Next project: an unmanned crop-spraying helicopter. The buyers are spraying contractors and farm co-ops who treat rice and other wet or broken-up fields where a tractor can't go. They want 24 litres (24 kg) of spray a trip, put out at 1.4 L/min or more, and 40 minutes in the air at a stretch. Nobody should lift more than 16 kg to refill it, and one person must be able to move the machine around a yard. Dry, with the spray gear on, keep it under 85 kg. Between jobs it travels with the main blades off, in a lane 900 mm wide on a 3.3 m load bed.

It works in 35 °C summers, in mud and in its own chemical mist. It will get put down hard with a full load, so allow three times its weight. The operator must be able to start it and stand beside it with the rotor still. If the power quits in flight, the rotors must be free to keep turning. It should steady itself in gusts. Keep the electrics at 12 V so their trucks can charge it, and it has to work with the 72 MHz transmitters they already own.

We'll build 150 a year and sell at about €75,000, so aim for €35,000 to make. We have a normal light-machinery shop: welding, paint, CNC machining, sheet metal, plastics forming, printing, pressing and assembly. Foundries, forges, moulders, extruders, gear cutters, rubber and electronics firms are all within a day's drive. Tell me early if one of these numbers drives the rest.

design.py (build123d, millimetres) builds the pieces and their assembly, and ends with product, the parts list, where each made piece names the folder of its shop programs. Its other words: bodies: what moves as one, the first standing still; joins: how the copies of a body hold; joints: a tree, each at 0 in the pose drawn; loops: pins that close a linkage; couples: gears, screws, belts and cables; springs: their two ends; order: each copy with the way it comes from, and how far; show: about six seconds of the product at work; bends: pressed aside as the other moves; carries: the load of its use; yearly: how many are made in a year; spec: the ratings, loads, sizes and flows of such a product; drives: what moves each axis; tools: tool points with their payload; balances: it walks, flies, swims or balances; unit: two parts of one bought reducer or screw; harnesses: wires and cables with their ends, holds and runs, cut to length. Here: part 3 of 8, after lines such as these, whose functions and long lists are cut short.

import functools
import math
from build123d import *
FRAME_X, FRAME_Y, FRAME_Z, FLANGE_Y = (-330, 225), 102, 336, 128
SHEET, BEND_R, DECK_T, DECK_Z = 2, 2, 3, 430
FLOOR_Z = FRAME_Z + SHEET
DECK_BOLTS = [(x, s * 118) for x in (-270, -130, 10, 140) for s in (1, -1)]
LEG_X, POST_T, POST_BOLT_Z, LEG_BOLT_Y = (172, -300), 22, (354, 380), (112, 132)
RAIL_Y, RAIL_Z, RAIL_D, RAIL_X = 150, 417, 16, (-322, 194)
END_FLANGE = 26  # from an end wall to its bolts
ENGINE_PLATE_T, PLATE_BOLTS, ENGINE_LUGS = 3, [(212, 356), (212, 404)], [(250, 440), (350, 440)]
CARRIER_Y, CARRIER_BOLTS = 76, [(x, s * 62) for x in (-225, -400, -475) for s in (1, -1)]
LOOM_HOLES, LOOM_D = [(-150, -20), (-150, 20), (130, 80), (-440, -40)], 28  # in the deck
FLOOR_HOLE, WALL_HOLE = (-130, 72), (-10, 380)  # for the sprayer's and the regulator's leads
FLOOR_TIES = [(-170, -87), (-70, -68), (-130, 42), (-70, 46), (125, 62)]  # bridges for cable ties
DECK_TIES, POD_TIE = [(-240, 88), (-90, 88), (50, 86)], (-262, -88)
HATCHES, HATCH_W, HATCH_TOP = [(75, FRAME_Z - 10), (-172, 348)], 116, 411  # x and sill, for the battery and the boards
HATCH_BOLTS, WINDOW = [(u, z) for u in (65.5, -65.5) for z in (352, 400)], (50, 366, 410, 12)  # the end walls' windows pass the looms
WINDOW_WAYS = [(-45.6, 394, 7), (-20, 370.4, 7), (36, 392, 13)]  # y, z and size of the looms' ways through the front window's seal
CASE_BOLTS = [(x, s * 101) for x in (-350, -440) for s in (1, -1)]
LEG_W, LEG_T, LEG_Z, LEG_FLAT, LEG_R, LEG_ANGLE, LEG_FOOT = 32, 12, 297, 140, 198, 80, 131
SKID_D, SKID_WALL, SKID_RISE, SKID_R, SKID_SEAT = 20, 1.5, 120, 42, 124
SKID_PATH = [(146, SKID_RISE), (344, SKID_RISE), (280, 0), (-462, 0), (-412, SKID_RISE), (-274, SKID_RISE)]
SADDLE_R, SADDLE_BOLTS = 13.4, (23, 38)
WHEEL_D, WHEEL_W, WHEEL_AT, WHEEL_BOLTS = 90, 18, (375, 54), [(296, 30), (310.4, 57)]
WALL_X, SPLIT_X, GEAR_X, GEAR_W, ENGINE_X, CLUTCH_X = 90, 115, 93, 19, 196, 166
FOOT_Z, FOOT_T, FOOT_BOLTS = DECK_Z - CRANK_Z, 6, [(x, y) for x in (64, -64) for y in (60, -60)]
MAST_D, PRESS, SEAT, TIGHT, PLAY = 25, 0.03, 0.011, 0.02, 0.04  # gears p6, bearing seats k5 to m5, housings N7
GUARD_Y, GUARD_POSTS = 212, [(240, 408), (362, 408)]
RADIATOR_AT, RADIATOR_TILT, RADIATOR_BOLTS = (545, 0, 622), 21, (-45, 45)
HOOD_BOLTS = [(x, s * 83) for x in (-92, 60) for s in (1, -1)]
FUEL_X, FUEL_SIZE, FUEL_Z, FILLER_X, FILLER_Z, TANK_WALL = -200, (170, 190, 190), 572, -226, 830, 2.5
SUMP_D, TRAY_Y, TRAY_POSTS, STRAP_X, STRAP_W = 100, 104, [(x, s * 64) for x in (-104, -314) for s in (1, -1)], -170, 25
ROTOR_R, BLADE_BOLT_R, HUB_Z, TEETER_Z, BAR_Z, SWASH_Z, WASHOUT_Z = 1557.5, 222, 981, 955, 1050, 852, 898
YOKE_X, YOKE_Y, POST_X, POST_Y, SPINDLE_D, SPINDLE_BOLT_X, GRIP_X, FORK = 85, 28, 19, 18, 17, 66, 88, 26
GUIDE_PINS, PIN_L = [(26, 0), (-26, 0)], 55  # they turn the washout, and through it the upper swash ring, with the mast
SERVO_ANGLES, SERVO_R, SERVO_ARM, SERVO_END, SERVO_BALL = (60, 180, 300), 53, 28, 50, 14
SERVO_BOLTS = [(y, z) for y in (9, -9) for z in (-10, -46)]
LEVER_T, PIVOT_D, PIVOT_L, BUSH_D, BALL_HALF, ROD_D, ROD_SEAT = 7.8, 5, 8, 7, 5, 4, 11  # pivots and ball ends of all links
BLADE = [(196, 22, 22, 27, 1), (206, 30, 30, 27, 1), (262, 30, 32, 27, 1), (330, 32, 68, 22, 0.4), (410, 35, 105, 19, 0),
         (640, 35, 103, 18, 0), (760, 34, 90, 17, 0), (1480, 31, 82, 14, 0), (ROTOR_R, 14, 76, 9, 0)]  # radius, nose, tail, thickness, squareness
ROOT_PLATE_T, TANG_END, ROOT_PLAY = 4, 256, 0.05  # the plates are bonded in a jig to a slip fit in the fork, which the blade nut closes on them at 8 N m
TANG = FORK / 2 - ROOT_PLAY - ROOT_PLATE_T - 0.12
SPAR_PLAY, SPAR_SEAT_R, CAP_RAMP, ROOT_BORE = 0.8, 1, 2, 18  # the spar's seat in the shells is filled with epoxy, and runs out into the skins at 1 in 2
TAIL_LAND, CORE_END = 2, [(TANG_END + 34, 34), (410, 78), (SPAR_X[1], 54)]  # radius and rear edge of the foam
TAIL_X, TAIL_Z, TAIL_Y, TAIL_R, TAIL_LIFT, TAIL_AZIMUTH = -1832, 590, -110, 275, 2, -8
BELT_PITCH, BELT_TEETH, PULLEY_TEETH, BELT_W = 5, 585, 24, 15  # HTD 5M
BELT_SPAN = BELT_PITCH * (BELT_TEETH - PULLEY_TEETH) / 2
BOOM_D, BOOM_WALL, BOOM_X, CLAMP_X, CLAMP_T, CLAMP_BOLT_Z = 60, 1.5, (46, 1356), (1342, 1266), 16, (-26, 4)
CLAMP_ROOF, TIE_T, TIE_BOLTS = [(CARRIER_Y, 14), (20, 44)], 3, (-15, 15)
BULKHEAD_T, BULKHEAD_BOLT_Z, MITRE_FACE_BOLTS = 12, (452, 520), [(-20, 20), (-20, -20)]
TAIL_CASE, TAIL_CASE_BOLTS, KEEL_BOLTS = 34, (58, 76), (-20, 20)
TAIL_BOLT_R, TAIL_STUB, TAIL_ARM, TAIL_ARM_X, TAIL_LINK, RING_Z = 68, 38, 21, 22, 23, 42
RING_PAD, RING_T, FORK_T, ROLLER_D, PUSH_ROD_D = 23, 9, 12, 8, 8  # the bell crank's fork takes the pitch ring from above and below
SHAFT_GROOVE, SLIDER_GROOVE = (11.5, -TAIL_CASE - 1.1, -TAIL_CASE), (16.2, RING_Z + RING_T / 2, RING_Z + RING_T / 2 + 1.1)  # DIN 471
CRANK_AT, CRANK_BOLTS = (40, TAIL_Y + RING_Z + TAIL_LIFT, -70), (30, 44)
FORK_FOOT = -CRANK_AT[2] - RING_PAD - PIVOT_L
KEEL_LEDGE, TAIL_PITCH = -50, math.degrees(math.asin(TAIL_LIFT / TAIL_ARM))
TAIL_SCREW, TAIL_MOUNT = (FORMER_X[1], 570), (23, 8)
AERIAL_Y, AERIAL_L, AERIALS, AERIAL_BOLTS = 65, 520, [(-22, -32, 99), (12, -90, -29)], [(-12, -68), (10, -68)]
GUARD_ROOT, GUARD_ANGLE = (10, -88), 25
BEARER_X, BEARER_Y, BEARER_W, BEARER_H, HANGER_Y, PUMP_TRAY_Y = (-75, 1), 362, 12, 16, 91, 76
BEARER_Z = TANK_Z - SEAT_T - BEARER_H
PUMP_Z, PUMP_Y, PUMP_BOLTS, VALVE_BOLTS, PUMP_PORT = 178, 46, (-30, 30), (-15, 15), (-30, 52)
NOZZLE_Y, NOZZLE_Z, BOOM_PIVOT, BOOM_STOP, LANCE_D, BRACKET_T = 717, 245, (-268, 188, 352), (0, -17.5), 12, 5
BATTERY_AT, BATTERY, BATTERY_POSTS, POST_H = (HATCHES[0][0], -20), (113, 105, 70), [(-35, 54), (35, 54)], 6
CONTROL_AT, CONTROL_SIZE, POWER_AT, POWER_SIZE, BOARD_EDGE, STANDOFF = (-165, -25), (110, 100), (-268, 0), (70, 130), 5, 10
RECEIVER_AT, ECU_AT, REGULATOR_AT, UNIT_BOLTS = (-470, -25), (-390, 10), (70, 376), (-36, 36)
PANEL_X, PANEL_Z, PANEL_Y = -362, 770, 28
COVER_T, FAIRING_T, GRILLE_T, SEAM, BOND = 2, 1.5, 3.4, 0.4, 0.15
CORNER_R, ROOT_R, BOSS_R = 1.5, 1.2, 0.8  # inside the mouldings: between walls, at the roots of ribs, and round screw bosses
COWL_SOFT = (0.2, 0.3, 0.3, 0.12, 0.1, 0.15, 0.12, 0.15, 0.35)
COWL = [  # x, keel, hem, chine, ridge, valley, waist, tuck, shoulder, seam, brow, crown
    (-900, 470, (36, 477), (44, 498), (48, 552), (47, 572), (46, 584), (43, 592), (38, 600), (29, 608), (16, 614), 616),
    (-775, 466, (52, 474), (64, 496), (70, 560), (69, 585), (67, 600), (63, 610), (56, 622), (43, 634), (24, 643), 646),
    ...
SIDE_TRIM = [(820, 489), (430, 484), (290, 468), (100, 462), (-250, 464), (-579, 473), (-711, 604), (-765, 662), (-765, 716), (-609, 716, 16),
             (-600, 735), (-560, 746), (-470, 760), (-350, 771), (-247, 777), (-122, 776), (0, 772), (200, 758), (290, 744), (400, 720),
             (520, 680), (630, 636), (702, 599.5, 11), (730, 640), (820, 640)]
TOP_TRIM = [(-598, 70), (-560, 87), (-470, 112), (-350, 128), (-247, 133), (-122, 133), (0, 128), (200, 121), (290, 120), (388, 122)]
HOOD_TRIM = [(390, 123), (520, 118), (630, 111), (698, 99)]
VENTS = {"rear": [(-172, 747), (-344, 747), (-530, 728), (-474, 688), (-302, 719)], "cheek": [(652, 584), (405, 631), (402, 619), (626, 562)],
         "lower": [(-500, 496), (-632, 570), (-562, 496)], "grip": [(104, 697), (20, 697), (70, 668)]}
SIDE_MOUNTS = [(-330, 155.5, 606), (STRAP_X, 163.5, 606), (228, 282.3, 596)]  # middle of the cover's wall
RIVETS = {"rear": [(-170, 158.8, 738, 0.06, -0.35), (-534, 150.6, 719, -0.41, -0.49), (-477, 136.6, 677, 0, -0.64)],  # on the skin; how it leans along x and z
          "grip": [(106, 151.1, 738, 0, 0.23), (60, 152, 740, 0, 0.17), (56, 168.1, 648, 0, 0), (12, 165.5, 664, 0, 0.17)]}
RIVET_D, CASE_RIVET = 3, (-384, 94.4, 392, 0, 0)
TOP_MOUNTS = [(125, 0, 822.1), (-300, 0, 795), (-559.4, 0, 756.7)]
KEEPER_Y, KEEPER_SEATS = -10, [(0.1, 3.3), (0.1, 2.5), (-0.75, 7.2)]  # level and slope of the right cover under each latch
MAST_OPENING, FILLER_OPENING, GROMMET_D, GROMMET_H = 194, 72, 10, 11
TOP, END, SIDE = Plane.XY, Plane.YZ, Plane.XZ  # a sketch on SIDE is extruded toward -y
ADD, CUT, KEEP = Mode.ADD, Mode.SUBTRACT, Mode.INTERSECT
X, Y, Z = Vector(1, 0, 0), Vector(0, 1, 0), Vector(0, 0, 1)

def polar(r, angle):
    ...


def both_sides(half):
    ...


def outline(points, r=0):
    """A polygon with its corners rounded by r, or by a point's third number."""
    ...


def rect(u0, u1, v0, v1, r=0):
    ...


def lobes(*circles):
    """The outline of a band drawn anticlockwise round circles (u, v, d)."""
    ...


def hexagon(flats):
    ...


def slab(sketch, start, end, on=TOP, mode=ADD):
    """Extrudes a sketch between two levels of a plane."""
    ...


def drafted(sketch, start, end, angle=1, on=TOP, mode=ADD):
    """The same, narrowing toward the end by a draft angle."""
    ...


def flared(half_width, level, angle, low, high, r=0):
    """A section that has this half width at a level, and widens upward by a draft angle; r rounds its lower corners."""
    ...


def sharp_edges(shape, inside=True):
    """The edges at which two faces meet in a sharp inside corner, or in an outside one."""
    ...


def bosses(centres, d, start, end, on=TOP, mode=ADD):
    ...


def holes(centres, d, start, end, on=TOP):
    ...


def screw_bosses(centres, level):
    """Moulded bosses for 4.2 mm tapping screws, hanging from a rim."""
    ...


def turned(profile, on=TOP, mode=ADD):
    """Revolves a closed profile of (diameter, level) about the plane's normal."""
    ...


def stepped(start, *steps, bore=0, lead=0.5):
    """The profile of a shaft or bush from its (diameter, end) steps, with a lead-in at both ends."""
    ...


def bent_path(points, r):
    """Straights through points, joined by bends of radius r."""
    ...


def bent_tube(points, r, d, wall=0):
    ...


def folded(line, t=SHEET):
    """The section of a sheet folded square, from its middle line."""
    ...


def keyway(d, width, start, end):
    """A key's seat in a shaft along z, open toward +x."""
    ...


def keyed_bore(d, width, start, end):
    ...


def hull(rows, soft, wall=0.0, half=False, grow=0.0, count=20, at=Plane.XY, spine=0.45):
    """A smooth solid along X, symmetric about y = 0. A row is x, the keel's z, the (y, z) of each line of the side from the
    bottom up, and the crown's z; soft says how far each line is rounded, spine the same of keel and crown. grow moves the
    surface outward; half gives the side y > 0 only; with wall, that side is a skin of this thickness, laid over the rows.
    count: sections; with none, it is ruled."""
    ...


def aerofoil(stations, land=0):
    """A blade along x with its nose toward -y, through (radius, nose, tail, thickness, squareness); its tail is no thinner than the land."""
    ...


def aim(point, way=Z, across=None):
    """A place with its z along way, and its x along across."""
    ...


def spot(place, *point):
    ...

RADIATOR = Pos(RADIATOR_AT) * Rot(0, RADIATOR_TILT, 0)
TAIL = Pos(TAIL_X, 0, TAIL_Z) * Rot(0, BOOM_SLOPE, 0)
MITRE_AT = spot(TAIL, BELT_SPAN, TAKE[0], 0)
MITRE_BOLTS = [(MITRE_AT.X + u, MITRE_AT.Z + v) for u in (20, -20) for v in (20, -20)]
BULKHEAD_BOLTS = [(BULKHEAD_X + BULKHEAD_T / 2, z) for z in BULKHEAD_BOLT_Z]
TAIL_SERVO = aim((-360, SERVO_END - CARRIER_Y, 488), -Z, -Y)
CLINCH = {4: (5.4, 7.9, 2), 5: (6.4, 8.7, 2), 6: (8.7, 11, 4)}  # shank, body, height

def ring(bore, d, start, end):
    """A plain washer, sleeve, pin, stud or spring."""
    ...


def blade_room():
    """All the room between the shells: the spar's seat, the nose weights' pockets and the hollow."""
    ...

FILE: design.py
@functools.cache
def blade_form():
    with BuildPart() as form:
        add(aerofoil(BLADE, TAIL_LAND))
        slab(outline(both_sides([(190, TANG), (TANG_END, TANG), (TANG_END + 16, FORK / 2 + 1), (1600, FORK / 2 + 1)])), -200, 200, SIDE, KEEP)
    return form.part


def blade_shell(keep):
    """The blade's two skins are pressed and cured in matched moulds, and bonded with epoxy round its spar and core.
    The weights, bedded in polyurethane adhesive, bring the aerofoil's centre of mass to 33% of the chord."""
    with BuildPart() as shell:
        add(blade_form())
        holes([(BLADE_BOLT_R, 0)], ROOT_BORE, -20, 20)
        add(blade_room(), mode=CUT)
        split(bisect_by=TOP, keep=keep)
    return shell.part


def make_main_blade():
    return blade_shell(Keep.TOP)


def make_lower_blade_shell():
    return blade_shell(Keep.BOTTOM)


def make_root_plate():
    with BuildPart() as plate:
        slab(outline(both_sides([(196, 20), (206, 28), (TANG_END, 28)]), 4), 0, ROOT_PLATE_T)
        holes([(BLADE_BOLT_R, 0)], 18.2, 0, ROOT_PLATE_T)
    return plate.part


def make_root_bush():
    with BuildPart() as bush:
        turned(stepped(-FORK / 2 + 0.02, (17.9, FORK / 2 - 0.02), bore=12.1))
    return bush.part


# Tail

def make_boom_tube():
    with BuildPart() as tube:
        add(ring(BOOM_D - 2 * BOOM_WALL, BOOM_D, *BOOM_X))
        holes([(0, x) for x in TAIL_CASE_BOLTS], 5.2, -BOOM_D, BOOM_D, END)
    return tube.part


def clamp_roof(side):
    """The middle of one of a clamp's two sloping faces, with x along the boom."""
    (y0, z0), (y1, z1) = CLAMP_ROOF
    return aim((side * (y0 + y1) / 2, (z0 + z1) / 2, 0), (side * (z1 - z0), y0 - y1, 0), Z)


def make_boom_clamp():
    half = [(13, -52, 2), (13, -36, 4.5), (CARRIER_Y, -36), CLAMP_ROOF[0], (*CLAMP_ROOF[1], 8)]
    with BuildPart() as clamp:
        slab(outline(half + [(-y, *rest) for y, *rest in half[::-1]]), -CLAMP_T / 2, CLAMP_T / 2)
        Hole(BOOM_D / 2)
        holes([(47, -11), (-47, -11)], 20, -CLAMP_T, CLAMP_T)
        slab(rect(-2.5, 2.5, -60, 0), -CLAMP_T, CLAMP_T, mode=CUT)  # slit
        holes([(-44, 0)], 5.5, 0, 13, END)
        holes([(-44, 0)], 5, -13, 0, END)
        holes([(0, 0)], 5, -44, -25, SIDE)
        for y in (-CARRIER_Y, CARRIER_Y - 14):
            holes([(z, 0) for z in CLAMP_BOLT_Z], 6, y, y + 14, END)
        for side in (1, -1):
            holes([(0, v) for v in TIE_BOLTS], 6, -10, 0, Plane(clamp_roof(side)))
    return clamp.part


TIE_SCREWS = [(x - CLAMP_X[1], v) for x in CLAMP_X for v in TIE_BOLTS]


def make_clamp_tie():
    """Two of them make one box of the boom clamps, so that the tail's yaw moment enters the carrier's walls in their plane"""
    with BuildPart() as plate:
        slab(rect(-CLAMP_T / 2, CLAMP_X[0] - CLAMP_X[1] + CLAMP_T / 2, -24, 24, 5), 0, TIE_T)
        holes(TIE_SCREWS, 6.6, 0, TIE_T)
    return plate.part


def make_carrier_bulkhead():
    """Braces the carrier's walls, centres the mitre gearbox and takes the belt's pull to both sides"""
    with BuildPart() as bulkhead:
        slab(outline([(-CARRIER_Y, 442), (CARRIER_Y, 442), (CARRIER_Y, 566), (18, 566, 6), (4, 536, 8), (-CARRIER_Y, 536)]), 0, BULKHEAD_T)
        slab(rect(-58, 58, 452, 508, 10), 0, BULKHEAD_T, mode=CUT)
        holes([(MITRE_AT.Y, MITRE_AT.Z)], 36.2, 0, BULKHEAD_T)
        holes([(MITRE_AT.Y + y, MITRE_AT.Z + z) for y, z in MITRE_FACE_BOLTS], 5.5, 0, BULKHEAD_T)
        for y in (-CARRIER_Y, CARRIER_Y - 12):
            holes([(z, BULKHEAD_T / 2) for z in BULKHEAD_BOLT_Z], 6, y, y + 12, END)
    return bulkhead.part


def make_pulley():
    """HTD 5M, with the belt's middle on z = 0."""
    with BuildPart() as pulley:
        with BuildSketch(TOP.offset(-8.5)):
            Circle(18.53)
            with PolarLocations(18.53, PULLEY_TEETH):
                RectangleRounded(4.32, 3.2, 1.4, mode=CUT)
        extrude(amount=17)
        for d, start, end in ((26, -18, -10), (42, -10, -8.5), (42, 8.5, 10)):
            bosses([(0, 0)], d, start, end)
        keyed_bore(12, 4, -18, 10)
        holes([(0, -14)], 4, -13, 0, SIDE)
    return pulley.part


def make_tail_belt():
    pitch_d = PULLEY_TEETH * BELT_PITCH / math.pi
    land = pitch_d / 2 - 0.57
    run = [(k * BELT_PITCH + u, v - land) for k in range(3, int(BELT_SPAN / BELT_PITCH) - 2) for u, v in ((-1.6, 0), (-0.7, 1.9), (0.7, 1.9), (1.6, 0))]
    run = [(0, -land), *run, (BELT_SPAN, -land)]
    with BuildPart() as belt:
        with BuildLine() as inside:
            Polyline(run)
            ThreePointArc(run[-1], (BELT_SPAN + land, 0), (BELT_SPAN, land))
            Polyline([(u, -v) for u, v in run])
            ThreePointArc(run[0], (-land, 0), (0, land))
        back = lobes((0, 0, pitch_d + 2.3), (BELT_SPAN, 0, pitch_d + 2.3))
        slab(Face(back.outer_wire(), [inside.wire()]), -BELT_W / 2, BELT_W / 2)
    return belt.part


def make_tail_case():
    with BuildPart() as case:
        slab(outline([(y * a, z * b) for y, z in ((1, 1), (-1, 1), (-1, -1), (1, -1)) for a, b in ((TAIL_CASE, 18), (18, TAIL_CASE))[::y * z]]), -34, 86, END)
        slab(rect(-29, 40, -20, 20, 8.5), -27, TAIL_CASE, mode=CUT)
        holes([(0, 0)], BOOM_D + 0.1, BOOM_X[0], 86, END)
        holes([(0, 0)], 52, 30, 86, END)
        holes([(0, 0)], 22, -TAIL_CASE, TAIL_CASE, SIDE)
        for y in (-TAIL_CASE, TAIL_CASE - 8):
            holes([(0, 0)], 28 - TIGHT, y, y + 8, SIDE)
        holes([TAIL_MOUNT], 5, -TAIL_CASE, TAIL_CASE, SIDE)
        holes([(x, 0) for x in TAIL_CASE_BOLTS], 5.2, -TAIL_CASE, TAIL_CASE, SIDE)
        holes([(x, 0) for x in KEEL_BOLTS], 5.5, -TAIL_CASE, 0)
    return case.part


def make_tail_shaft():
    with BuildPart() as shaft:
        turned(stepped(TAIL_Y - 11, (12 - PLAY, SHAFT_GROOVE[1]), SHAFT_GROOVE[::2], (12 + SEAT, TAIL_CASE), (15, TAIL_CASE + 3)))
        keyway(12, 4, -16, 4)
        holes([(0, TAIL_Y)], 4, -10, 10, SIDE)
    return shaft.part


def make_tail_hub():
    """Along z, with the shaft along y."""
    with BuildPart() as hub:
        turned(stepped(-TAIL_STUB, (8 + SEAT / 2, -14), (10.4, -12), (20, 12), (10.4, 14), (8 + SEAT / 2, TAIL_STUB), lead=0.3))
        holes([(0, 0)], 12, -10, 10, SIDE)
        holes([(0, 0)], 4, -10, 10, END)
        for z in (-TAIL_STUB, TAIL_STUB - 13):
            holes([(0, 0)], 5, z, z + 13)
    return hub.part


def make_tail_grip():
    with BuildPart() as grip:
        slab(rect(-11, 11, -11, 11, 6), 14, TAIL_BOLT_R + 10, END)
        slab(outline([(-TAIL_ARM - 5, -4, 3), (-5, -11), (-5, 11), (-TAIL_ARM - 5, 4, 3)]), 14, TAIL_ARM_X, END)
        slab(rect(46, 90, -4.15, 4.15), -11, 11, SIDE, CUT)  # the blade swings free on its bolt
        for d, start, end in ((16 - SEAT, 14, 19), (13, 19, 26), (16 - SEAT, 26, TAIL_BOLT_R + 10)):
            holes([(0, 0)], d, start, end, END)
        holes([(-TAIL_ARM, 0)], 4, 14, TAIL_ARM_X, END)
        holes([(TAIL_BOLT_R, 0)], 6.1, -11, 11)
    return grip.part


def tail_blade_form():
    with BuildPart() as form:
        add(aerofoil([(51, 9, 9, 4, 1), (54, 13, 13, 8.4, 1), (64, 16, 16, 8.4, 1), (80, 16, 18, 8.4, 1), (112, 14, 42, 4.4, 0.35), (TAIL_R - 14, 13, 39, 4.2, 0.35), (TAIL_R, 8, 36, 3.6, 0.5)]))
        slab(rect(0, 300, -50, 50), -4, 4, mode=KEEP)
    return form.part


def make_tail_blade():
    """Its root is cored from both sides to a web, a rim and a boss"""
    with BuildPart() as blade:
        add(tail_blade_form())
        pocket = Face(outline([(54.5, -9), (64, -13), (80, -13), (110, -10), (110, 26), (80, 15), (64, 13), (54.5, 9)], 3).outer_wire(),
                      [Wire.make_circle(9, Plane((TAIL_BOLT_R, 0, 0)))])
        for z in (1.7, -5):
            slab(pocket, z, z + 3.3, mode=CUT)
        holes([(TAIL_BOLT_R, 0)], 12, -5, 5)
    return blade.part


def make_tail_root_bush():
    with BuildPart() as bush:
        turned([(6.1, -4), (11.9, -4), (11.9, 3.7), (11.3, 4), (6.1, 4)])
    return bush.part


def make_tail_thrust_seat():
    """Backs the whole thrust race, and is relieved over the ball bearing's inner ring"""
    with BuildPart() as seat:
        turned([(8.5, 0), (15.9, 0), (15.9, 3), (12, 3), (12, 2.5), (8.5, 2.5)])
    return seat.part


def make_tail_blade_bolt():
    with BuildPart() as bolt:
        turned(stepped(-34.5, (5, -25), (6, 0), (10, 4.5)))
        slab(hexagon(3), 2, 4.5, mode=CUT)
    return bolt.part


def make_pitch_slider():
    half = [(TAIL_ARM_X, -TAIL_ARM - 5), (TAIL_ARM_X, -TAIL_ARM + 5), (9, 10, 8), (-10, TAIL_ARM + 5, 3)]
    with BuildPart() as slider:
        slab(outline(half + [(-x, -y, *r) for x, y, *r in half]), TAIL_LINK - 4, TAIL_LINK + 4)
        bosses([(0, 0)], 20, TAIL_LINK, RING_Z + RING_T / 2 - 7)
        bosses([(0, 0)], 17 + SEAT, TAIL_LINK, RING_Z + 7)
        add(ring(SLIDER_GROOVE[0], 19, *SLIDER_GROOVE[1:]), mode=CUT)
        holes([(0, 0)], 14, 0, 50)
        for side in (1, -1):
            holes([(-TAIL_ARM, TAIL_LINK)], 4, TAIL_ARM_X - 9, TAIL_ARM_X, Plane((0, 0, 0), side * Y, side * X))
    return slider.part


def make_tail_link():
    with BuildPart() as link:
        slab(lobes((0, 0, 11), (TAIL_LINK, 0, 11)), 0.1, 0.1 + LEVER_T)
        holes([(0, 0), (TAIL_LINK, 0)], BUSH_D, 0, PIVOT_L)
    return link.part


def make_pitch_ring():
    with BuildPart() as housing:
        with BuildSketch(TOP.offset(-RING_T / 2)) as collar:
            Circle(18.5)
            Rectangle(2 * RING_PAD, 12)
            fillet([v for v in collar.vertices() if math.hypot(v.X, v.Y) < 19], 4.5)
        extrude(amount=RING_T)
        holes([(0, 0)], 30 - TIGHT, RING_T / 2 - 7, RING_T / 2)
        Hole(13)
        holes([(0, 0)], 4, -RING_PAD, RING_PAD, END)
    return housing.part


def make_bell_crank():
    """It straddles the bracket's post; its fork pushes the pitch ring on the shaft's axis, so that the slider can't cock."""
    shaft_x, shaft_z, inward, h = -CRANK_AT[0], -CRANK_AT[2], -CRANK_AT[1] - BALL_HALF, LEVER_T / 2
    tip, foot, crown, gap = shaft_x - 4, FORK_FOOT + 0.1, 2 * shaft_z - FORK_FOOT - 0.1, RING_PAD + 0.1
    with BuildPart() as crank:
        slab(outline([(6, -h), (6, h), (-11, h, 3.5), (-11, foot, 3.5), (6, foot), (6, crown, 12), (tip, crown), (tip, shaft_z + gap), (-10, shaft_z + gap, 6),
                      (-10, shaft_z - gap, 6), (tip, shaft_z - gap), (tip, foot), (-23, foot, 3.5), (-23, -h, 8)]), -FORK_T / 2, FORK_T / 2, SIDE)
        slab(rect(-6, 6, 0, inward), -h, h)
        slab(rect(tip - 1, shaft_x + ROLLER_D / 2 + 0.2, -ROLLER_D / 2 - PLAY, ROLLER_D / 2 + PLAY), foot, crown, mode=CUT)
        holes([(0, 0)], BUSH_D, -h, PIN_L)
        holes([(0, 0)], 4, -inward, 8 - inward, SIDE)
    return crank.part


def make_crank_bracket():
    x, y, z = CRANK_AT
    with BuildPart() as bracket:
        slab(outline([(x - 7, y - 7), (x + 7, y - 7), (52, 9), (23, 9)], 5), KEEL_LEDGE - 11, KEEL_LEDGE)
        bosses([(x, y)], 13, z + PIVOT_L / 2, z + FORK_FOOT)
        holes([(x, y)], PIVOT_D - TIGHT, z, z + FORK_FOOT)
        holes([(u, 0) for u in CRANK_BOLTS], 4.5, z, KEEL_LEDGE)
        holes([(u, 0) for u in CRANK_BOLTS], 8, z, KEEL_LEDGE - 6)
    return bracket.part


GUARD = aim((GUARD_ROOT[0], 0, GUARD_ROOT[1]), -Vector(math.sin(math.radians(GUARD_ANGLE)), 0, math.cos(math.radians(GUARD_ANGLE))), Y)


def make_tail_keel():
    with BuildPart() as keel:
        slab(outline([(-28, -TAIL_CASE), (52, -TAIL_CASE), (52, KEEL_LEDGE), (18, KEEL_LEDGE, 4.5), (18, -96, 6), (0, -108, 4), (-26, -92, 8)]), -9, 9, SIDE)
        holes([(x, 0) for x in KEEL_BOLTS], 5, -TAIL_CASE - 12, -TAIL_CASE)
        holes([(x, 0) for x in CRANK_BOLTS], 4, KEEL_LEDGE, KEEL_LEDGE + 8)
        holes(AERIAL_BOLTS, 5.5, -9, 9, SIDE)
        holes([(0, 0)], 8.1, 0, 30, Plane(GUARD))
    return keel.part


GUARD_PATH, GUARD_R = [(0, 0, 0), (0, 0, 272), (0, -42, 272)], 32


def make_tail_guard():
    with BuildPart() as rod:
        bent_tube(GUARD_PATH, GUARD_R, 8)
    return rod.part


def make_guard_sleeve():
    with BuildPart() as sleeve:
        turned([(7.7, 35), (18, 35), (18, 183), (34, 183), (34, 186), (7.7, 186)])
        add([ring(17, 21, z, z + 4) for z in range(95, 160, 20)])
    return sleeve.part


AERIAL_SEATS = [aim((x, AERIAL_Y, z), (polar(1, a)[0], 0, polar(1, a)[1]), Y) for x, z, a in AERIALS]


def make_aerial_bracket():
    with BuildPart() as bracket:
        slab(rect(-22, 17, -88, -60, 6), -15, -9, SIDE)
        slab(rect(-20, 4, -87.5, -76.5, 4), 1 - AERIAL_Y, -10, SIDE)
        for seat, d, deep in zip(AERIAL_SEATS, (18, 16), (54, 36)):
            bosses([(0, 0)], d, -deep, 0, Plane(seat))
        for seat in AERIAL_SEATS:
            holes([(0, 0)], 8.2, -14, 0, Plane(seat))
        holes(AERIAL_BOLTS, 5.5, -15, -9, SIDE)
    return bracket.part


def make_whip_aerial():
    with BuildPart() as whip:
        turned([(0, -14), (8, -14), (8, 0), (13, 0), (13, 40), (5, 52), (4, AERIAL_L - 10), (0, AERIAL_L - 10)])
    return whip.part


def make_aerial_tip():
    with BuildPart() as tip:
        turned(stepped(-24, (19, 12), lead=5))
        holes([(0, 0)], 4.1, -24, -10)
    return tip.part


# Frame

def channel(half_width, low, high, flange=0, t=SHEET):
    """The middle line of a U from its outside sizes; with flange, of a hat. high may lie below low."""
    s = math.copysign(t / 2, high - low)
    half = [(half_width - t / 2, low + s), *([(half_width - t / 2, high - s), (flange, high - s)] if flange else [(half_width - t / 2, high)])]
    return [(-u, v) for u, v in half[::-1]] + half


FRAME_LINE = channel(FRAME_Y, FRAME_Z, DECK_Z - DECK_T, FLANGE_Y)
END_WALL_LINE = channel(FRAME_Y - SHEET, 0, END_FLANGE + 14)
CARRIER_LINE = channel(CARRIER_Y + SHEET, DECK_Z, 568)
FUEL_TRAY_LINE = channel(TRAY_Y, FUEL_Z - SHEET, 622)
TANK_STRAP_LINE = channel(TRAY_Y + SHEET, FUEL_Z + FUEL_SIZE[2] + SHEET, 594)
PUMP_TRAY_LINE = channel(PUMP_TRAY_Y, PUMP_Z - SHEET, BEARER_Z, HANGER_Y + 10)
BOOM_BRACKET_LINE = [*((FRAME_Y - BOOM_PIVOT[1] + BRACKET_T / 2, z) for z in (56, -BRACKET_T / 2)), (16, -BRACKET_T / 2)]
BATTERY_BOLTS = [(BATTERY_AT[0] + s * (BATTERY[1] / 2 + 15), BATTERY_AT[1]) for s in (1, -1)]
HATCH_SCREWS = [(x + u, z) for x, _ in HATCHES for u, z in HATCH_BOLTS]
HANGERS = [(x, s * HANGER_Y) for x in BEARER_X for s in (1, -1)]
POST_BOLTS = [(x, z) for x in LEG_X for z in POST_BOLT_Z]
BRACKET_Z, BRACKET_BOLTS = BOOM_PIVOT[2] - 13.6, [(0, 22), (0, 46)]
CLAMP_BOLTS = [(p.X, p.Z) for p in (spot(TAIL, x, 0, z) for x in CLAMP_X for z in CLAMP_BOLT_Z)]
TAIL_SERVO_BOLTS = [(p.X, p.Z) for p in (spot(TAIL_SERVO, SERVO_END, y, z) for y, z in SERVO_BOLTS)]
REGULATOR_BOLTS = [(REGULATOR_AT[0] + u, REGULATOR_AT[1]) for u in UNIT_BOLTS]


def board_holes(size, at=(0, 0)):
    return [(at[0] + a * (size[0] / 2 - BOARD_EDGE), at[1] + b * (size[1] / 2 - BOARD_EDGE)) for a in (1, -1) for b in (1, -1)]


BOARD_MOUNTS, BOARD_BOLTS = board_holes(CONTROL_SIZE, CONTROL_AT), board_holes(POWER_SIZE, POWER_AT)


def tie_holes(bridges):
    return [(x, y + v) for x, y in bridges for v in (5, -5)]


def make_box_frame():
    with BuildPart() as frame:
        slab(folded(FRAME_LINE), *FRAME_X, END)
        slab(rect(ENGINE_X, 240, DECK_Z - 12, 440, 4), -FLANGE_Y, FLANGE_Y, SIDE, CUT)  # room for the engine plates
        holes(DECK_BOLTS, CLINCH[5][0], 400, DECK_Z)
        holes(POST_BOLTS + [(BOOM_PIVOT[0] + x, BRACKET_Z + z) for x, z in BRACKET_BOLTS], 6.6, -FRAME_Y, FRAME_Y, SIDE)
        holes(PLATE_BOLTS, 9, -FRAME_Y, FRAME_Y, SIDE)
        holes(REGULATOR_BOLTS, CLINCH[4][0], -FRAME_Y, 0, SIDE)
        holes([WALL_HOLE], LOOM_D, -FRAME_Y, 0, SIDE)
        for x, sill in HATCHES:
            slab(rect(x - HATCH_W / 2, x + HATCH_W / 2, sill, HATCH_TOP, 6), FRAME_Y - 10, FRAME_Y, SIDE, CUT)
        holes(HATCH_SCREWS, CLINCH[4][0], 0, FRAME_Y, SIDE)
        for centres, d in ((HANGERS, 6.6), (BATTERY_BOLTS, CLINCH[5][0]), (BOARD_BOLTS + tie_holes(FLOOR_TIES), 4.2), (BOARD_MOUNTS, 3.4), ([FLOOR_HOLE], LOOM_D)):
            holes(centres, d, FRAME_Z, FLOOR_Z)
    return frame.part


def make_hatch():
    with BuildPart() as hatch:
        slab(rect(-HATCH_W / 2 - 15, HATCH_W / 2 + 15, FRAME_Z + 2, HATCH_TOP + 9, 6), 0, SHEET)
        holes(HATCH_BOLTS, 4.5, 0, SHEET)
    return hatch.part

def window(grow=0):
    half, low, high, r = WINDOW
    return rect(-half - grow, half + grow, low - grow, high + grow, r + grow)


def make_window_grommet():
    with BuildPart() as edging:
        for grow, start, end in ((3, -SHEET - 1.5, -SHEET), (0, -SHEET, 0), (3, 0, 1.5)):
            slab(window(grow), start, end, SIDE)
        slab(window(-1.5), -SHEET - 1.5, 1.5, SIDE, CUT)
    return edging.part


def make_window_seal():
    """Keeps spray and the engine's heat out of the frame; it is slit to the largest way, and the others open at its edge"""
    with BuildPart() as seal:
        slab(window(-1.2), 0, 5)
        for y, z, d in WINDOW_WAYS:
            holes([(y, z)], d, 0, 5)
        slab(rect(y, WINDOW[0], z - 0.25, z + 0.25), 0, 5, mode=CUT)
    return seal.part


def make_frame_end():
    with BuildPart() as wall:
        slab(folded(END_WALL_LINE), FLOOR_Z + BEND_R + 0.2, DECK_Z - DECK_T - 0.3)  # the gap at the floor drains the frame
        holes([(END_FLANGE, z) for z in POST_BOLT_Z], CLINCH[6][0], -FRAME_Y, FRAME_Y, END)
        slab(window(), -SHEET, 0, SIDE, CUT)
    return wall.part


def make_deck():
    with BuildPart() as deck:
        slab(outline(both_sides([(ENGINE_X, FLANGE_Y), (FRAME_X[0], FLANGE_Y), (-366, 107), (-460, 107), (-500, 96)]), 6), 0, DECK_T)
        holes(DECK_BOLTS + TRAY_POSTS, 5.8, 0, DECK_T)
        holes(FOOT_BOLTS + CARRIER_BOLTS, CLINCH[6][0], 0, DECK_T)
        holes(CASE_BOLTS + tie_holes([*DECK_TIES, POD_TIE]), 4.8, 0, DECK_T)
        holes(LOOM_HOLES, LOOM_D, 0, DECK_T)
    return deck.part


def make_boom_carrier():
    outside = CARRIER_Y + SHEET
    with BuildPart() as carrier:
        slab(folded(CARRIER_LINE), -582, -92, END)
        slab(outline([(-92, 420), (-92, 456, 8), (-335, 568, 20), (-582, 568, 6), (-582, 509, 6), (-548, 509, 10), (-500, 446), (-500, 420)]), -outside, outside, SIDE, KEEP)
        slab(outline([(-200, 456), (-200, 476), (-320, 530), (-320, 456)], 9), -outside, outside, SIDE, CUT)
        slab(rect(-172, -128, -42, 42, 15), DECK_Z, DECK_Z + SHEET, mode=CUT)  # round the loom's grommets
        holes(LOOM_HOLES[3:], 42, DECK_Z, DECK_Z + SHEET)
        holes(CARRIER_BOLTS, 6.6, DECK_Z, DECK_Z + SHEET)
        holes(TRAY_POSTS, 5.8, DECK_Z, DECK_Z + SHEET)
        holes(CLAMP_BOLTS + BULKHEAD_BOLTS, 6.6, -outside, outside, SIDE)
        holes([(-492, 498)], 14, -outside, outside, SIDE)  # reaches the pinch screw, to tension the belt
        holes(MITRE_BOLTS, 5.5, -outside, 0, SIDE)
        holes(TAIL_SERVO_BOLTS, 4.5, 0, outside, SIDE)
    return carrier.part


def make_leg_post():
    low = LEG_Z + LEG_T / 2
    with BuildPart() as post:
        slab(outline([(FRAME_Y, low), (140, low), (140, low + 18, 4), (122, low + 34, 8), (122, 390, 8), (166, 404, 8), (166, 429, 8), (136, 429, 4), (128, 417, 6), (FRAME_Y, 417)]),
             -POST_T / 2, POST_T / 2, END)
        holes([(RAIL_Y, RAIL_Z)], RAIL_D + 0.2, -POST_T, POST_T, END)
        holes([(0, z) for z in POST_BOLT_Z], 6.6, -122, -FRAME_Y, SIDE)
        holes([(0, RAIL_Z)], 5, -166, -RAIL_Y, SIDE)
        holes([(0, y) for y in LEG_BOLT_Y], 6, low, low + 16)
    return post.part


def make_rail_plug():
    with BuildPart() as plug:
        turned(stepped(-10, (RAIL_D - 3 + PRESS, 0), (RAIL_D, 2)))
    return plug.part


def make_side_rail():
    return ring(RAIL_D - 3, RAIL_D, *RAIL_X)


RADIATOR_LUGS = [(p.X, p.Z) for p in (spot(RADIATOR, x, 0, 0) for x in RADIATOR_BOLTS)]


def make_engine_plate():
    """Ties the engine to the frame, and reaches up to carry the radiator."""
    with BuildPart() as plate:
        slab(outline([(198, 342), (228, 342), (258, 394), (384, 394), (606, 596), (596, 618), (490, 658), (482, 636), (544, 582), (400, 454), (234, 454), (198, 418)], 7), 0, ENGINE_PLATE_T)
        slab(rect(268, 334, 412, 438, 10), 0, ENGINE_PLATE_T, mode=CUT)
        for centres, d in ((PLATE_BOLTS + ENGINE_LUGS, 9), (RADIATOR_LUGS, 6.6), (GUARD_POSTS, 5.5)):
            holes(centres, d, 0, ENGINE_PLATE_T)
    return plate.part


TRAY_PILLARS = [TOP_MOUNTS[1][:2], (PANEL_X, PANEL_Y), (PANEL_X, -PANEL_Y)]


def make_fuel_tray():
    with BuildPart() as tray:
        slab(folded(FUEL_TRAY_LINE), -378, -95, END)
        holes([(FUEL_X, 0)], SUMP_D + 4.4, FUEL_Z - SHEET, FUEL_Z)
        holes(TRAY_POSTS, 5.5, FUEL_Z - SHEET, FUEL_Z)
        holes(TRAY_PILLARS, CLINCH[5][0], FUEL_Z - SHEET, FUEL_Z)
        holes([(x, z) for x, _, z in SIDE_MOUNTS[:2]], CLINCH[5][0], -TRAY_Y, TRAY_Y, SIDE)
    return tray.part


def make_tank_strap():
    with BuildPart() as strap:
        slab(folded(TANK_STRAP_LINE), -STRAP_W / 2, STRAP_W / 2, END)
        holes([(0, SIDE_MOUNTS[1][2])], 5.5, -120, 120, SIDE)
    return strap.part


def make_battery_pad():
    with BuildPart() as pad:
        slab(rect(-20, 20, FLOOR_Z + 4, FLOOR_Z + 24, 2), -26, 0)
    return pad.part


def make_battery_holder():
    """Open toward the hatch, whose pad holds the battery in."""
    u, v, high = BATTERY[0] / 2, BATTERY[1] / 2 + 0.4, BATTERY[2] + 0.4
    with BuildPart() as holder:
        slab(outline(both_sides([(u, v + 2), (-u - 2, v + 2, 2)])), 0, high + 2)
        slab(rect(-14, 14, -v - 23, v + 23, 6), 0, 4)
        slab(rect(-u, u + 2, -v, v), 0, high, mode=CUT)
        for x in (8 - u, 12):
            slab(rect(x, x + u - 20, 10 - v, v - 10, 5), high, high + 2, mode=CUT)
        holes([(0, x - BATTERY_AT[0]) for x, _ in BATTERY_BOLTS], 5.8, 0, 4)
    return holder.part


UNIT_Z, LAMP_BOLTS = 352, [(0, 56), (0, -56)]
LAMP_SEAT = aim((-556, 0, 372), (-5, 0, -1), (1, 0, -5))
CASE_TOP, CASE_SLOPE = DECK_Z - DECK_T, aim((-562, 0, 402), (-25, 0, 56), (56, 0, 25))
CASE_NOTCH = outline([(-50, 366, 12), (50, 366, 12), (54, 440), (-54, 440)])  # for the looms
UNIT_SCREWS = [(x, y + v) for x, y in (RECEIVER_AT, ECU_AT) for v in UNIT_BOLTS]


def rear_tub(inset):
    front, rear = FRAME_X[0] - 1 - inset, -550 + 1.7 * inset
    with BuildPart() as tub:
        slab(outline([(front, CASE_TOP), (rear - 17, CASE_TOP), (rear - inset / 5, 342 + inset, 6 - inset), (-430, 336 + inset, 40), (front - 2, 316 + inset, 6 - inset)]), 0, 100, SIDE)
        slab(flared(94 - inset, CASE_TOP, 1, 300, 440), -600, -300, END, KEEP)
        fillet(tub.faces().sort_by(Axis.Y)[0].edges().sort_by(Axis.Z)[:-1], CORNER_R + DUCT_WALL - inset)
        mirror(about=Plane.XZ)
    return tub.part


def make_rear_case(drilled=True):
    with BuildPart() as gussets:
        slab(outline([(FRAME_X[0] - 6, CASE_TOP), (-502, CASE_TOP), (FRAME_X[0] - 8, 329)]), -100, 100, SIDE)
        slab(flared(95, CASE_TOP, 1, 300, 440), -600, -300, END, KEEP)
    with BuildPart() as room:
        add(rear_tub(DUCT_WALL))
        for centre in UNIT_SCREWS:
            drafted(Pos(centre) * Face(Wire.make_circle(4.2)), UNIT_Z, 320, -1, mode=CUT)
    with BuildPart() as case:
        add([rear_tub(0), gussets.part])
        slab(rect(-452, -338, -107, 107, 6), CASE_TOP - DUCT_WALL, CASE_TOP)
        screw_bosses(CASE_BOLTS, CASE_TOP)
        fillet(sharp_edges(case.part), BOSS_R)
        add(room.part, mode=CUT)
        fillet(sharp_edges(case.part), ROOT_R)
        split(bisect_by=Plane(CASE_SLOPE), keep=Keep.BOTTOM)
        slab(CASE_NOTCH, FRAME_X[0] - 8, FRAME_X[0], END, CUT)
        holes(UNIT_SCREWS[:2], 3.2, UNIT_Z - 12, UNIT_Z)
        holes(UNIT_SCREWS[2:], 3.2, UNIT_Z - 22, UNIT_Z)
        holes(LAMP_BOLTS, 4.5, -8, 0, Plane(LAMP_SEAT))
        holes([(0, 0)], 16, -8, 0, Plane(LAMP_SEAT))
        if drilled:
            rivet_holes(CASE_RIVETS)
    return case.part


def make_rear_case_lid():
    with BuildPart() as lid:
        slab(rect(0, 60, -94, 94, 3), 0, 2)
    return lid.part


# Landing gear

LEG_DOWN = Vector(0, *polar(1, -LEG_ANGLE))
LEG_OUT = Vector(0, *polar(1, 90 - LEG_ANGLE))
LEG_KNEE = Vector(0, LEG_FLAT, LEG_Z - LEG_R) + LEG_OUT * LEG_R
LEG_TOE, LEG_CORNER = LEG_KNEE + LEG_DOWN * LEG_FOOT, LEG_FLAT + LEG_R * math.tan(math.radians(LEG_ANGLE / 2))
LEG_PATH = [LEG_TOE, (0, LEG_CORNER, LEG_Z), (0, -LEG_CORNER, LEG_Z), (0, -LEG_TOE.Y, LEG_TOE.Z)]
SKID_AT = LEG_KNEE + LEG_DOWN * SKID_SEAT + LEG_OUT * (LEG_T + SKID_D) / 2
SADDLES = [Rot(0, 0, a) * aim(SKID_AT - LEG_DOWN * rise, LEG_OUT, X * s) for a in (0, 180) for rise, s in ((0, -1), (SKID_RISE, 1))]


def make_leg():
    with BuildPart() as leg:
        sweep(Plane(LEG_TOE, X, LEG_DOWN) * rect(-LEG_W / 2, LEG_W / 2, -LEG_T / 2, LEG_T / 2), bent_path(LEG_PATH, LEG_R))
        holes([(0, s * y) for y in LEG_BOLT_Y for s in (1, -1)], 6.6, LEG_Z - LEG_T, LEG_Z + LEG_T)
        for saddle in SADDLES:
            holes([(0, v) for v in SADDLE_BOLTS], 6, -SKID_D / 2 - LEG_T, -SKID_D / 2, Plane(saddle))
            holes([(0, 0)], 5, -SKID_D / 2 - LEG_T, -SKID_D / 2, Plane(saddle))
    return leg.part


def make_skid():
    with BuildPart() as skid:
        bent_tube(SKID_PATH, SKID_R, SKID_D, SKID_WALL)
        holes(WHEEL_BOLTS + [(x, rise) for x in LEG_X for rise in (0, SKID_RISE)], 5.5, -SKID_D, SKID_D)
    return skid.part


def make_skid_saddle():
    r, tip = SKID_D / 2, SADDLE_BOLTS[1] + 8
    with BuildPart() as saddle:
        slab(outline([(tip, -r), (tip, 5 - r), (SADDLE_R, 5 - r, 3.5), (SADDLE_R, 0), (-SADDLE_R, 0), (-SADDLE_R, -4), (0, -4), (0, -r)]), -12, 12, END)
        slab(outline([(SADDLE_R, 0), (SADDLE_R, SADDLE_R, 8.5), (-SADDLE_R, SADDLE_R, 8.5), (-SADDLE_R, 0)]), -12, 12, END)
        slab(lobes((0, 0, SKID_D), (0, -SKID_D, SKID_D)), -12, 12, END, CUT)
        holes([(0, v) for v in SADDLE_BOLTS], 6.6, -r, 5 - r)
        holes([(0, 0)], 5.5, 0, SADDLE_R)  # a screw through the skid keeps it from sliding
    return saddle.part


def make_wheel_plate():
    with BuildPart() as plate:
        slab(lobes((*WHEEL_BOLTS[0], 22), (*WHEEL_AT, 24), (320, 80, 18)), 0, 3)
        holes(WHEEL_BOLTS, 5.5, 0, 3)
        holes([WHEEL_AT], 6.6, 0, 3)
        holes([(334, 66), (330, 44), (352, 55)], 10, 0, 3)
    return plate.part


def make_wheel():
    w = WHEEL_W / 2
    with BuildPart() as wheel:
        turned(stepped(-w, (WHEEL_D, w), bore=WHEEL_D - 16, lead=3))
        bosses([(0, 0)], 24, -w, w)
        with PolarLocations(24, 5):
            Box(30, 7, WHEEL_W - 6)
        holes([(0, 0)], 10.4, -w, w)
    return wheel.part


# Covers

@functools.cache
def cowl(wall=0.0, grow=0.0):
    """The left half of the cowl."""
    return hull(COWL, COWL_SOFT, wall, True, grow, 68, spine=0.06)


def mirrored(left):
    with BuildPart() as right:
        add(left.mirror(Plane.XZ))
    return right.part


@functools.cache
def make_left_cover():
    with BuildPart() as cover:
        add(cowl(COVER_T))
        slab(outline(SIDE_TRIM), -400, 10, SIDE, KEEP)
        slab(Sketch([outline(vent, 2.2) for vent in VENTS.values()]), -400, 10, SIDE, CUT)
        holes([(x, z) for x, _, z in SIDE_MOUNTS], GROMMET_D, -400, 10, SIDE)
        rivet_holes(rivet_seats(COVER_RIVETS))
    return cover.part


def make_right_cover():
    return mirrored(make_left_cover())


def roof(trim, low):
    """The left half of the cowl's crown, as far as the seam."""
    add(cowl(COVER_T))
    slab(outline([(trim[0][0], -10), *trim, (trim[-1][0], -10)]), low, 900, mode=KEEP)


@functools.cache
def make_top_cover():
    with BuildPart() as cover:
        roof(TOP_TRIM, 700)
        mirror(about=Plane.XZ)
        with BuildSketch(TOP.offset(700)):
            Circle(MAST_OPENING / 2)
            with Locations((FILLER_X, 0)):
                Circle(FILLER_OPENING / 2)
            with Locations(*[mount[:2] for mount in TOP_MOUNTS]):
                Circle(GROMMET_D / 2)
            add([rect(PANEL_X - 24, PANEL_X + 24, -22, 22, 6), rect(250, 330, -70, 70, 12)])
        extrude(amount=200, mode=CUT)
    return cover.part


HOOD_DUCT, HOOD_RISE, HOOD_SEAT, HOOD_REAR, HOOD_FRONT, DUCT_WALL = 89, 70, 15, 450, 654, 2.5


def radiator_duct(grow, front=880, rear=HOOD_REAR):
    """Its front edge leans 7 degrees, where the mould's halves shut on each other."""
    with BuildPart() as duct:
        slab(flared(HOOD_DUCT + grow, 600, 2, 500, 780), 380, 920, END)
        slab(outline([(rear + 6 - grow, 500), (front, 500), (front + 35, 780), (rear - 4 - grow, 780)]), -120, 120, SIDE, KEEP)
        fillet(duct.faces().sort_by(Axis.X)[0].edges().filter_by(Axis.Y, reverse=True), CORNER_R + grow)
        split(bisect_by=Plane(RADIATOR).offset(HOOD_SEAT))
    return duct.part


def make_radiator_hood():
    face = Plane(RADIATOR)
    with BuildPart() as rim:
        drafted(outline(both_sides([(HOOD_REAR - 6.4, -HOOD_DUCT - 9, 5.5), (644, -HOOD_DUCT - 5)])), 630, 760)
        slab(rect(-200, 200, 0, 120), 50, HOOD_RISE, face, KEEP)
        add(cowl(grow=COVER_T / 2), mode=CUT)
    with BuildPart() as vanes:
        for y in (18, 54):
            drafted(rect(-140, 60, y - 1.3, y + 1.3), HOOD_SEAT, HOOD_RISE - 3, 0.6, face)
        slab(outline([(HOOD_REAR + 5, 500), (583, 500), (583, 780), (HOOD_REAR - 5, 780)]), -120, 0, SIDE, KEEP)
        slab(outline([(581.5, 600), (584.5, 600), (583.7, 680), (582.3, 680)]), -120, 0, SIDE)  # cross bar
        split(bisect_by=face.offset(HOOD_RISE - 3), keep=Keep.BOTTOM)
        add(radiator_duct(DUCT_WALL / 2), mode=KEEP)
    with BuildPart() as lugs:
        for x, y in HOOD_BOLTS[::2]:
            centre = spot(RADIATOR, x, y, HOOD_SEAT)
            drafted(rect(centre.X - 8, centre.X + 8, y - 8, 100), centre.Z + 10, centre.Z - 10, 2)
        slab(rect(-200, 200, 0, 120), HOOD_SEAT - 3, HOOD_SEAT + 2, face, KEEP)
        slab(flared(HOOD_DUCT + DUCT_WALL, 600, 2, 500, 780), 400, 920, END, KEEP)
        add(radiator_duct(0, rear=400), mode=CUT)
        fillet(sharp_edges(lugs.part), ROOT_R)
    with BuildPart() as hood:
        roof(HOOD_TRIM, 560)
        add(radiator_duct(DUCT_WALL, HOOD_FRONT) & cowl(grow=COVER_T / 2))
        add(rim.part)
        add(radiator_duct(0), mode=CUT)
        add(vanes.part)
        fillet([edge for edge in sharp_edges(hood.part) if edge.length > 20], ROOT_R)
        add(lugs.part)
        mirror(about=Plane.XZ)
        holes(HOOD_BOLTS, 5.8, HOOD_SEAT - 3, HOOD_SEAT, face)
    return hood.part


def make_nose_scoop():
    """Turns the downwash into the radiator."""
    with BuildPart() as hollow:
        slab(outline([(686, 594), (702, 618.5, 8), (727, 620.5, 12), (812, 713), (630, 713), (630, 594)]), -120, 120, SIDE)
        slab(flared(HOOD_DUCT - BOND - 2, 600, 2, 580, 720), 600, 820, END, KEEP)
        fillet([edge for edge in sharp_edges(hollow.part, inside=False) if edge.center().X > 690 and edge.center().Z < 700], CORNER_R)
    side = Plane((0, HOOD_DUCT - BOND, 600), X, (0, *polar(-1, -2)))
    with BuildPart() as scoop:
        slab(outline([(692, 598), (704, 616, 6), (728, 618, 14), (806, 703, 2), (768, 698, 20), (654, 646), (646, 620)]), -120, 0, SIDE)
        slab(flared(HOOD_DUCT - BOND, 600, 2, 580, 720), 600, 820, END, KEEP)
        loft([side.offset(-rise) * Pos(0, -600) * outline(points, 2)
              for rise, points in ((-0.2, [(726, 626), (792, 695), (676, 650)]), (2.4, [(722, 638), (756, 672), (702, 650)]))])  # cheek
        add(hollow.part, mode=CUT)
        split(bisect_by=END.offset(802.3), keep=Keep.BOTTOM)  # a land on the lip
        mirror(about=Plane.XZ)
    return scoop.part


def scoop_body(inset):
    """The left half of the engine's air scoop."""
    with BuildPart() as body:
        loft([SIDE.offset(-y) * Pos(0, -1.1 * inset) * outline([(396, 735), (256, top, 6), (160, top - 15), (160, 725), (396, 725)])
              for y, top in ((0, 834), (84 - inset / 2, 829), (97 - inset / 2, 807))], ruled=True)
        drafted(rect(173 + inset, 349 - inset, inset - 96, 96 - inset), 730, 840, 1.5, mode=KEEP)
    return body.part


def make_air_scoop():
    with BuildPart() as scoop:
        add(scoop_body(0))
        add(scoop_body(DUCT_WALL), mode=CUT)
        fillet(sharp_edges(scoop.part), CORNER_R)
        slab(rect(174.5, 177, 0, 4), 818.6, 821)  # pad for the gate
        slab(Sketch([rect(276, 314, y0, y1, 4) for y0, y1 in ((-10, 36), (42, 78))]), 780, 840, mode=CUT)
        add(cowl(grow=COVER_T + BOND), mode=CUT)
        mirror(about=Plane.XZ)
    return scoop.part


GRILLES = {"rear": ([(-163, 751), (-344, 752), (-541, 731), (-541, 714), (-478, 669), (-302, 712), (-163, 732)], [[(-490 + 9 * k, 724 - 9 * k), (-300 - 22 * k, 741 - 8 * k)] for k in range(3)]),
           "cheek": ([(664, 587), (399, 635), (395, 614), (628, 553)], [[(625, 580), (470, 611)]]),
           "lower": ([(-482, 491), (-638, 581), (-644, 573), (-564, 491)], [[(-545, 504), (-596, 540)]]),
           "grip": ([(113, 746, 6), (52, 746, 10), (4, 703, 40), (4, 658, 6), (58, 640, 8), (113, 692, 20)], [[(50, 690), (84, 690)]])}


@functools.cache
def make_left_grille(vent):
    """A slotted panel bonded behind a vent."""
    rim, slots = GRILLES[vent]
    with BuildPart() as grille:
        add(cowl(GRILLE_T, -GRILLE_T - BOND))
        slab(rect(min(rim)[0] - 5, max(rim)[0] + 5, 400, 900), -400, 10, SIDE, KEEP)
        slab(Face(outline(rim).outer_wire(), [lobes((*a, 3.5), (*b, 3.5)).outer_wire() for a, b in slots]), -400, 10, SIDE, KEEP)
        if vent in RIVETS:
            rivet_holes(rivet_seats(RIVETS[vent]), RIVET_D + 0.2)
    return grille.part


def make_right_grille(vent):
    return mirrored(make_left_grille(vent))


def make_cover_knob():
    with BuildPart() as knob:
        turned([(0, -20), (5, -20), (5, 0), (26, 0), (24, 3), (12, 8), (0, 9)])
    return knob.part


def make_cover_rivet():
    with BuildPart() as rivet:
        ribs = [corner for z in range(-6, 0) for corner in ((2.6, z), (RIVET_D + 0.7, z + 0.6), (RIVET_D + 0.7, z + 0.9), (2.6, z + 0.9))]
        turned([(0, -6.6), (1.8, -6.6), *ribs, (2.6, SEAM), (7, SEAM), (7, 1), (4, 1.9), (0, 2.1)])
    return rivet.part


def make_cover_latch():
    """Fast to the left cover; its eye is stretched over the keeper on the right one."""
    with BuildPart() as latch:
        loft([TOP.offset(z) * rect(-u, u, -v, v, 3) for z, u, v in ((0, 12, 18), (10, 7, 16))])
        slab(rect(-15, 15, -20, -2), 0, 2.6, mode=CUT)
        holes([(0, KEEPER_Y + 0.4)], 5, 0, 7)
        holes([(0, KEEPER_Y)], 9, 7, 10)
    return latch.part


def make_latch_keeper():
    with BuildPart() as keeper:
        slab(rect(-7, 7, -6, 6, 2), 0, 2)
        turned([(0, 2), (5, 2), (5, 7), (7, 7), (7, 8), (4, 10), (0, 10)])
    return keeper.part
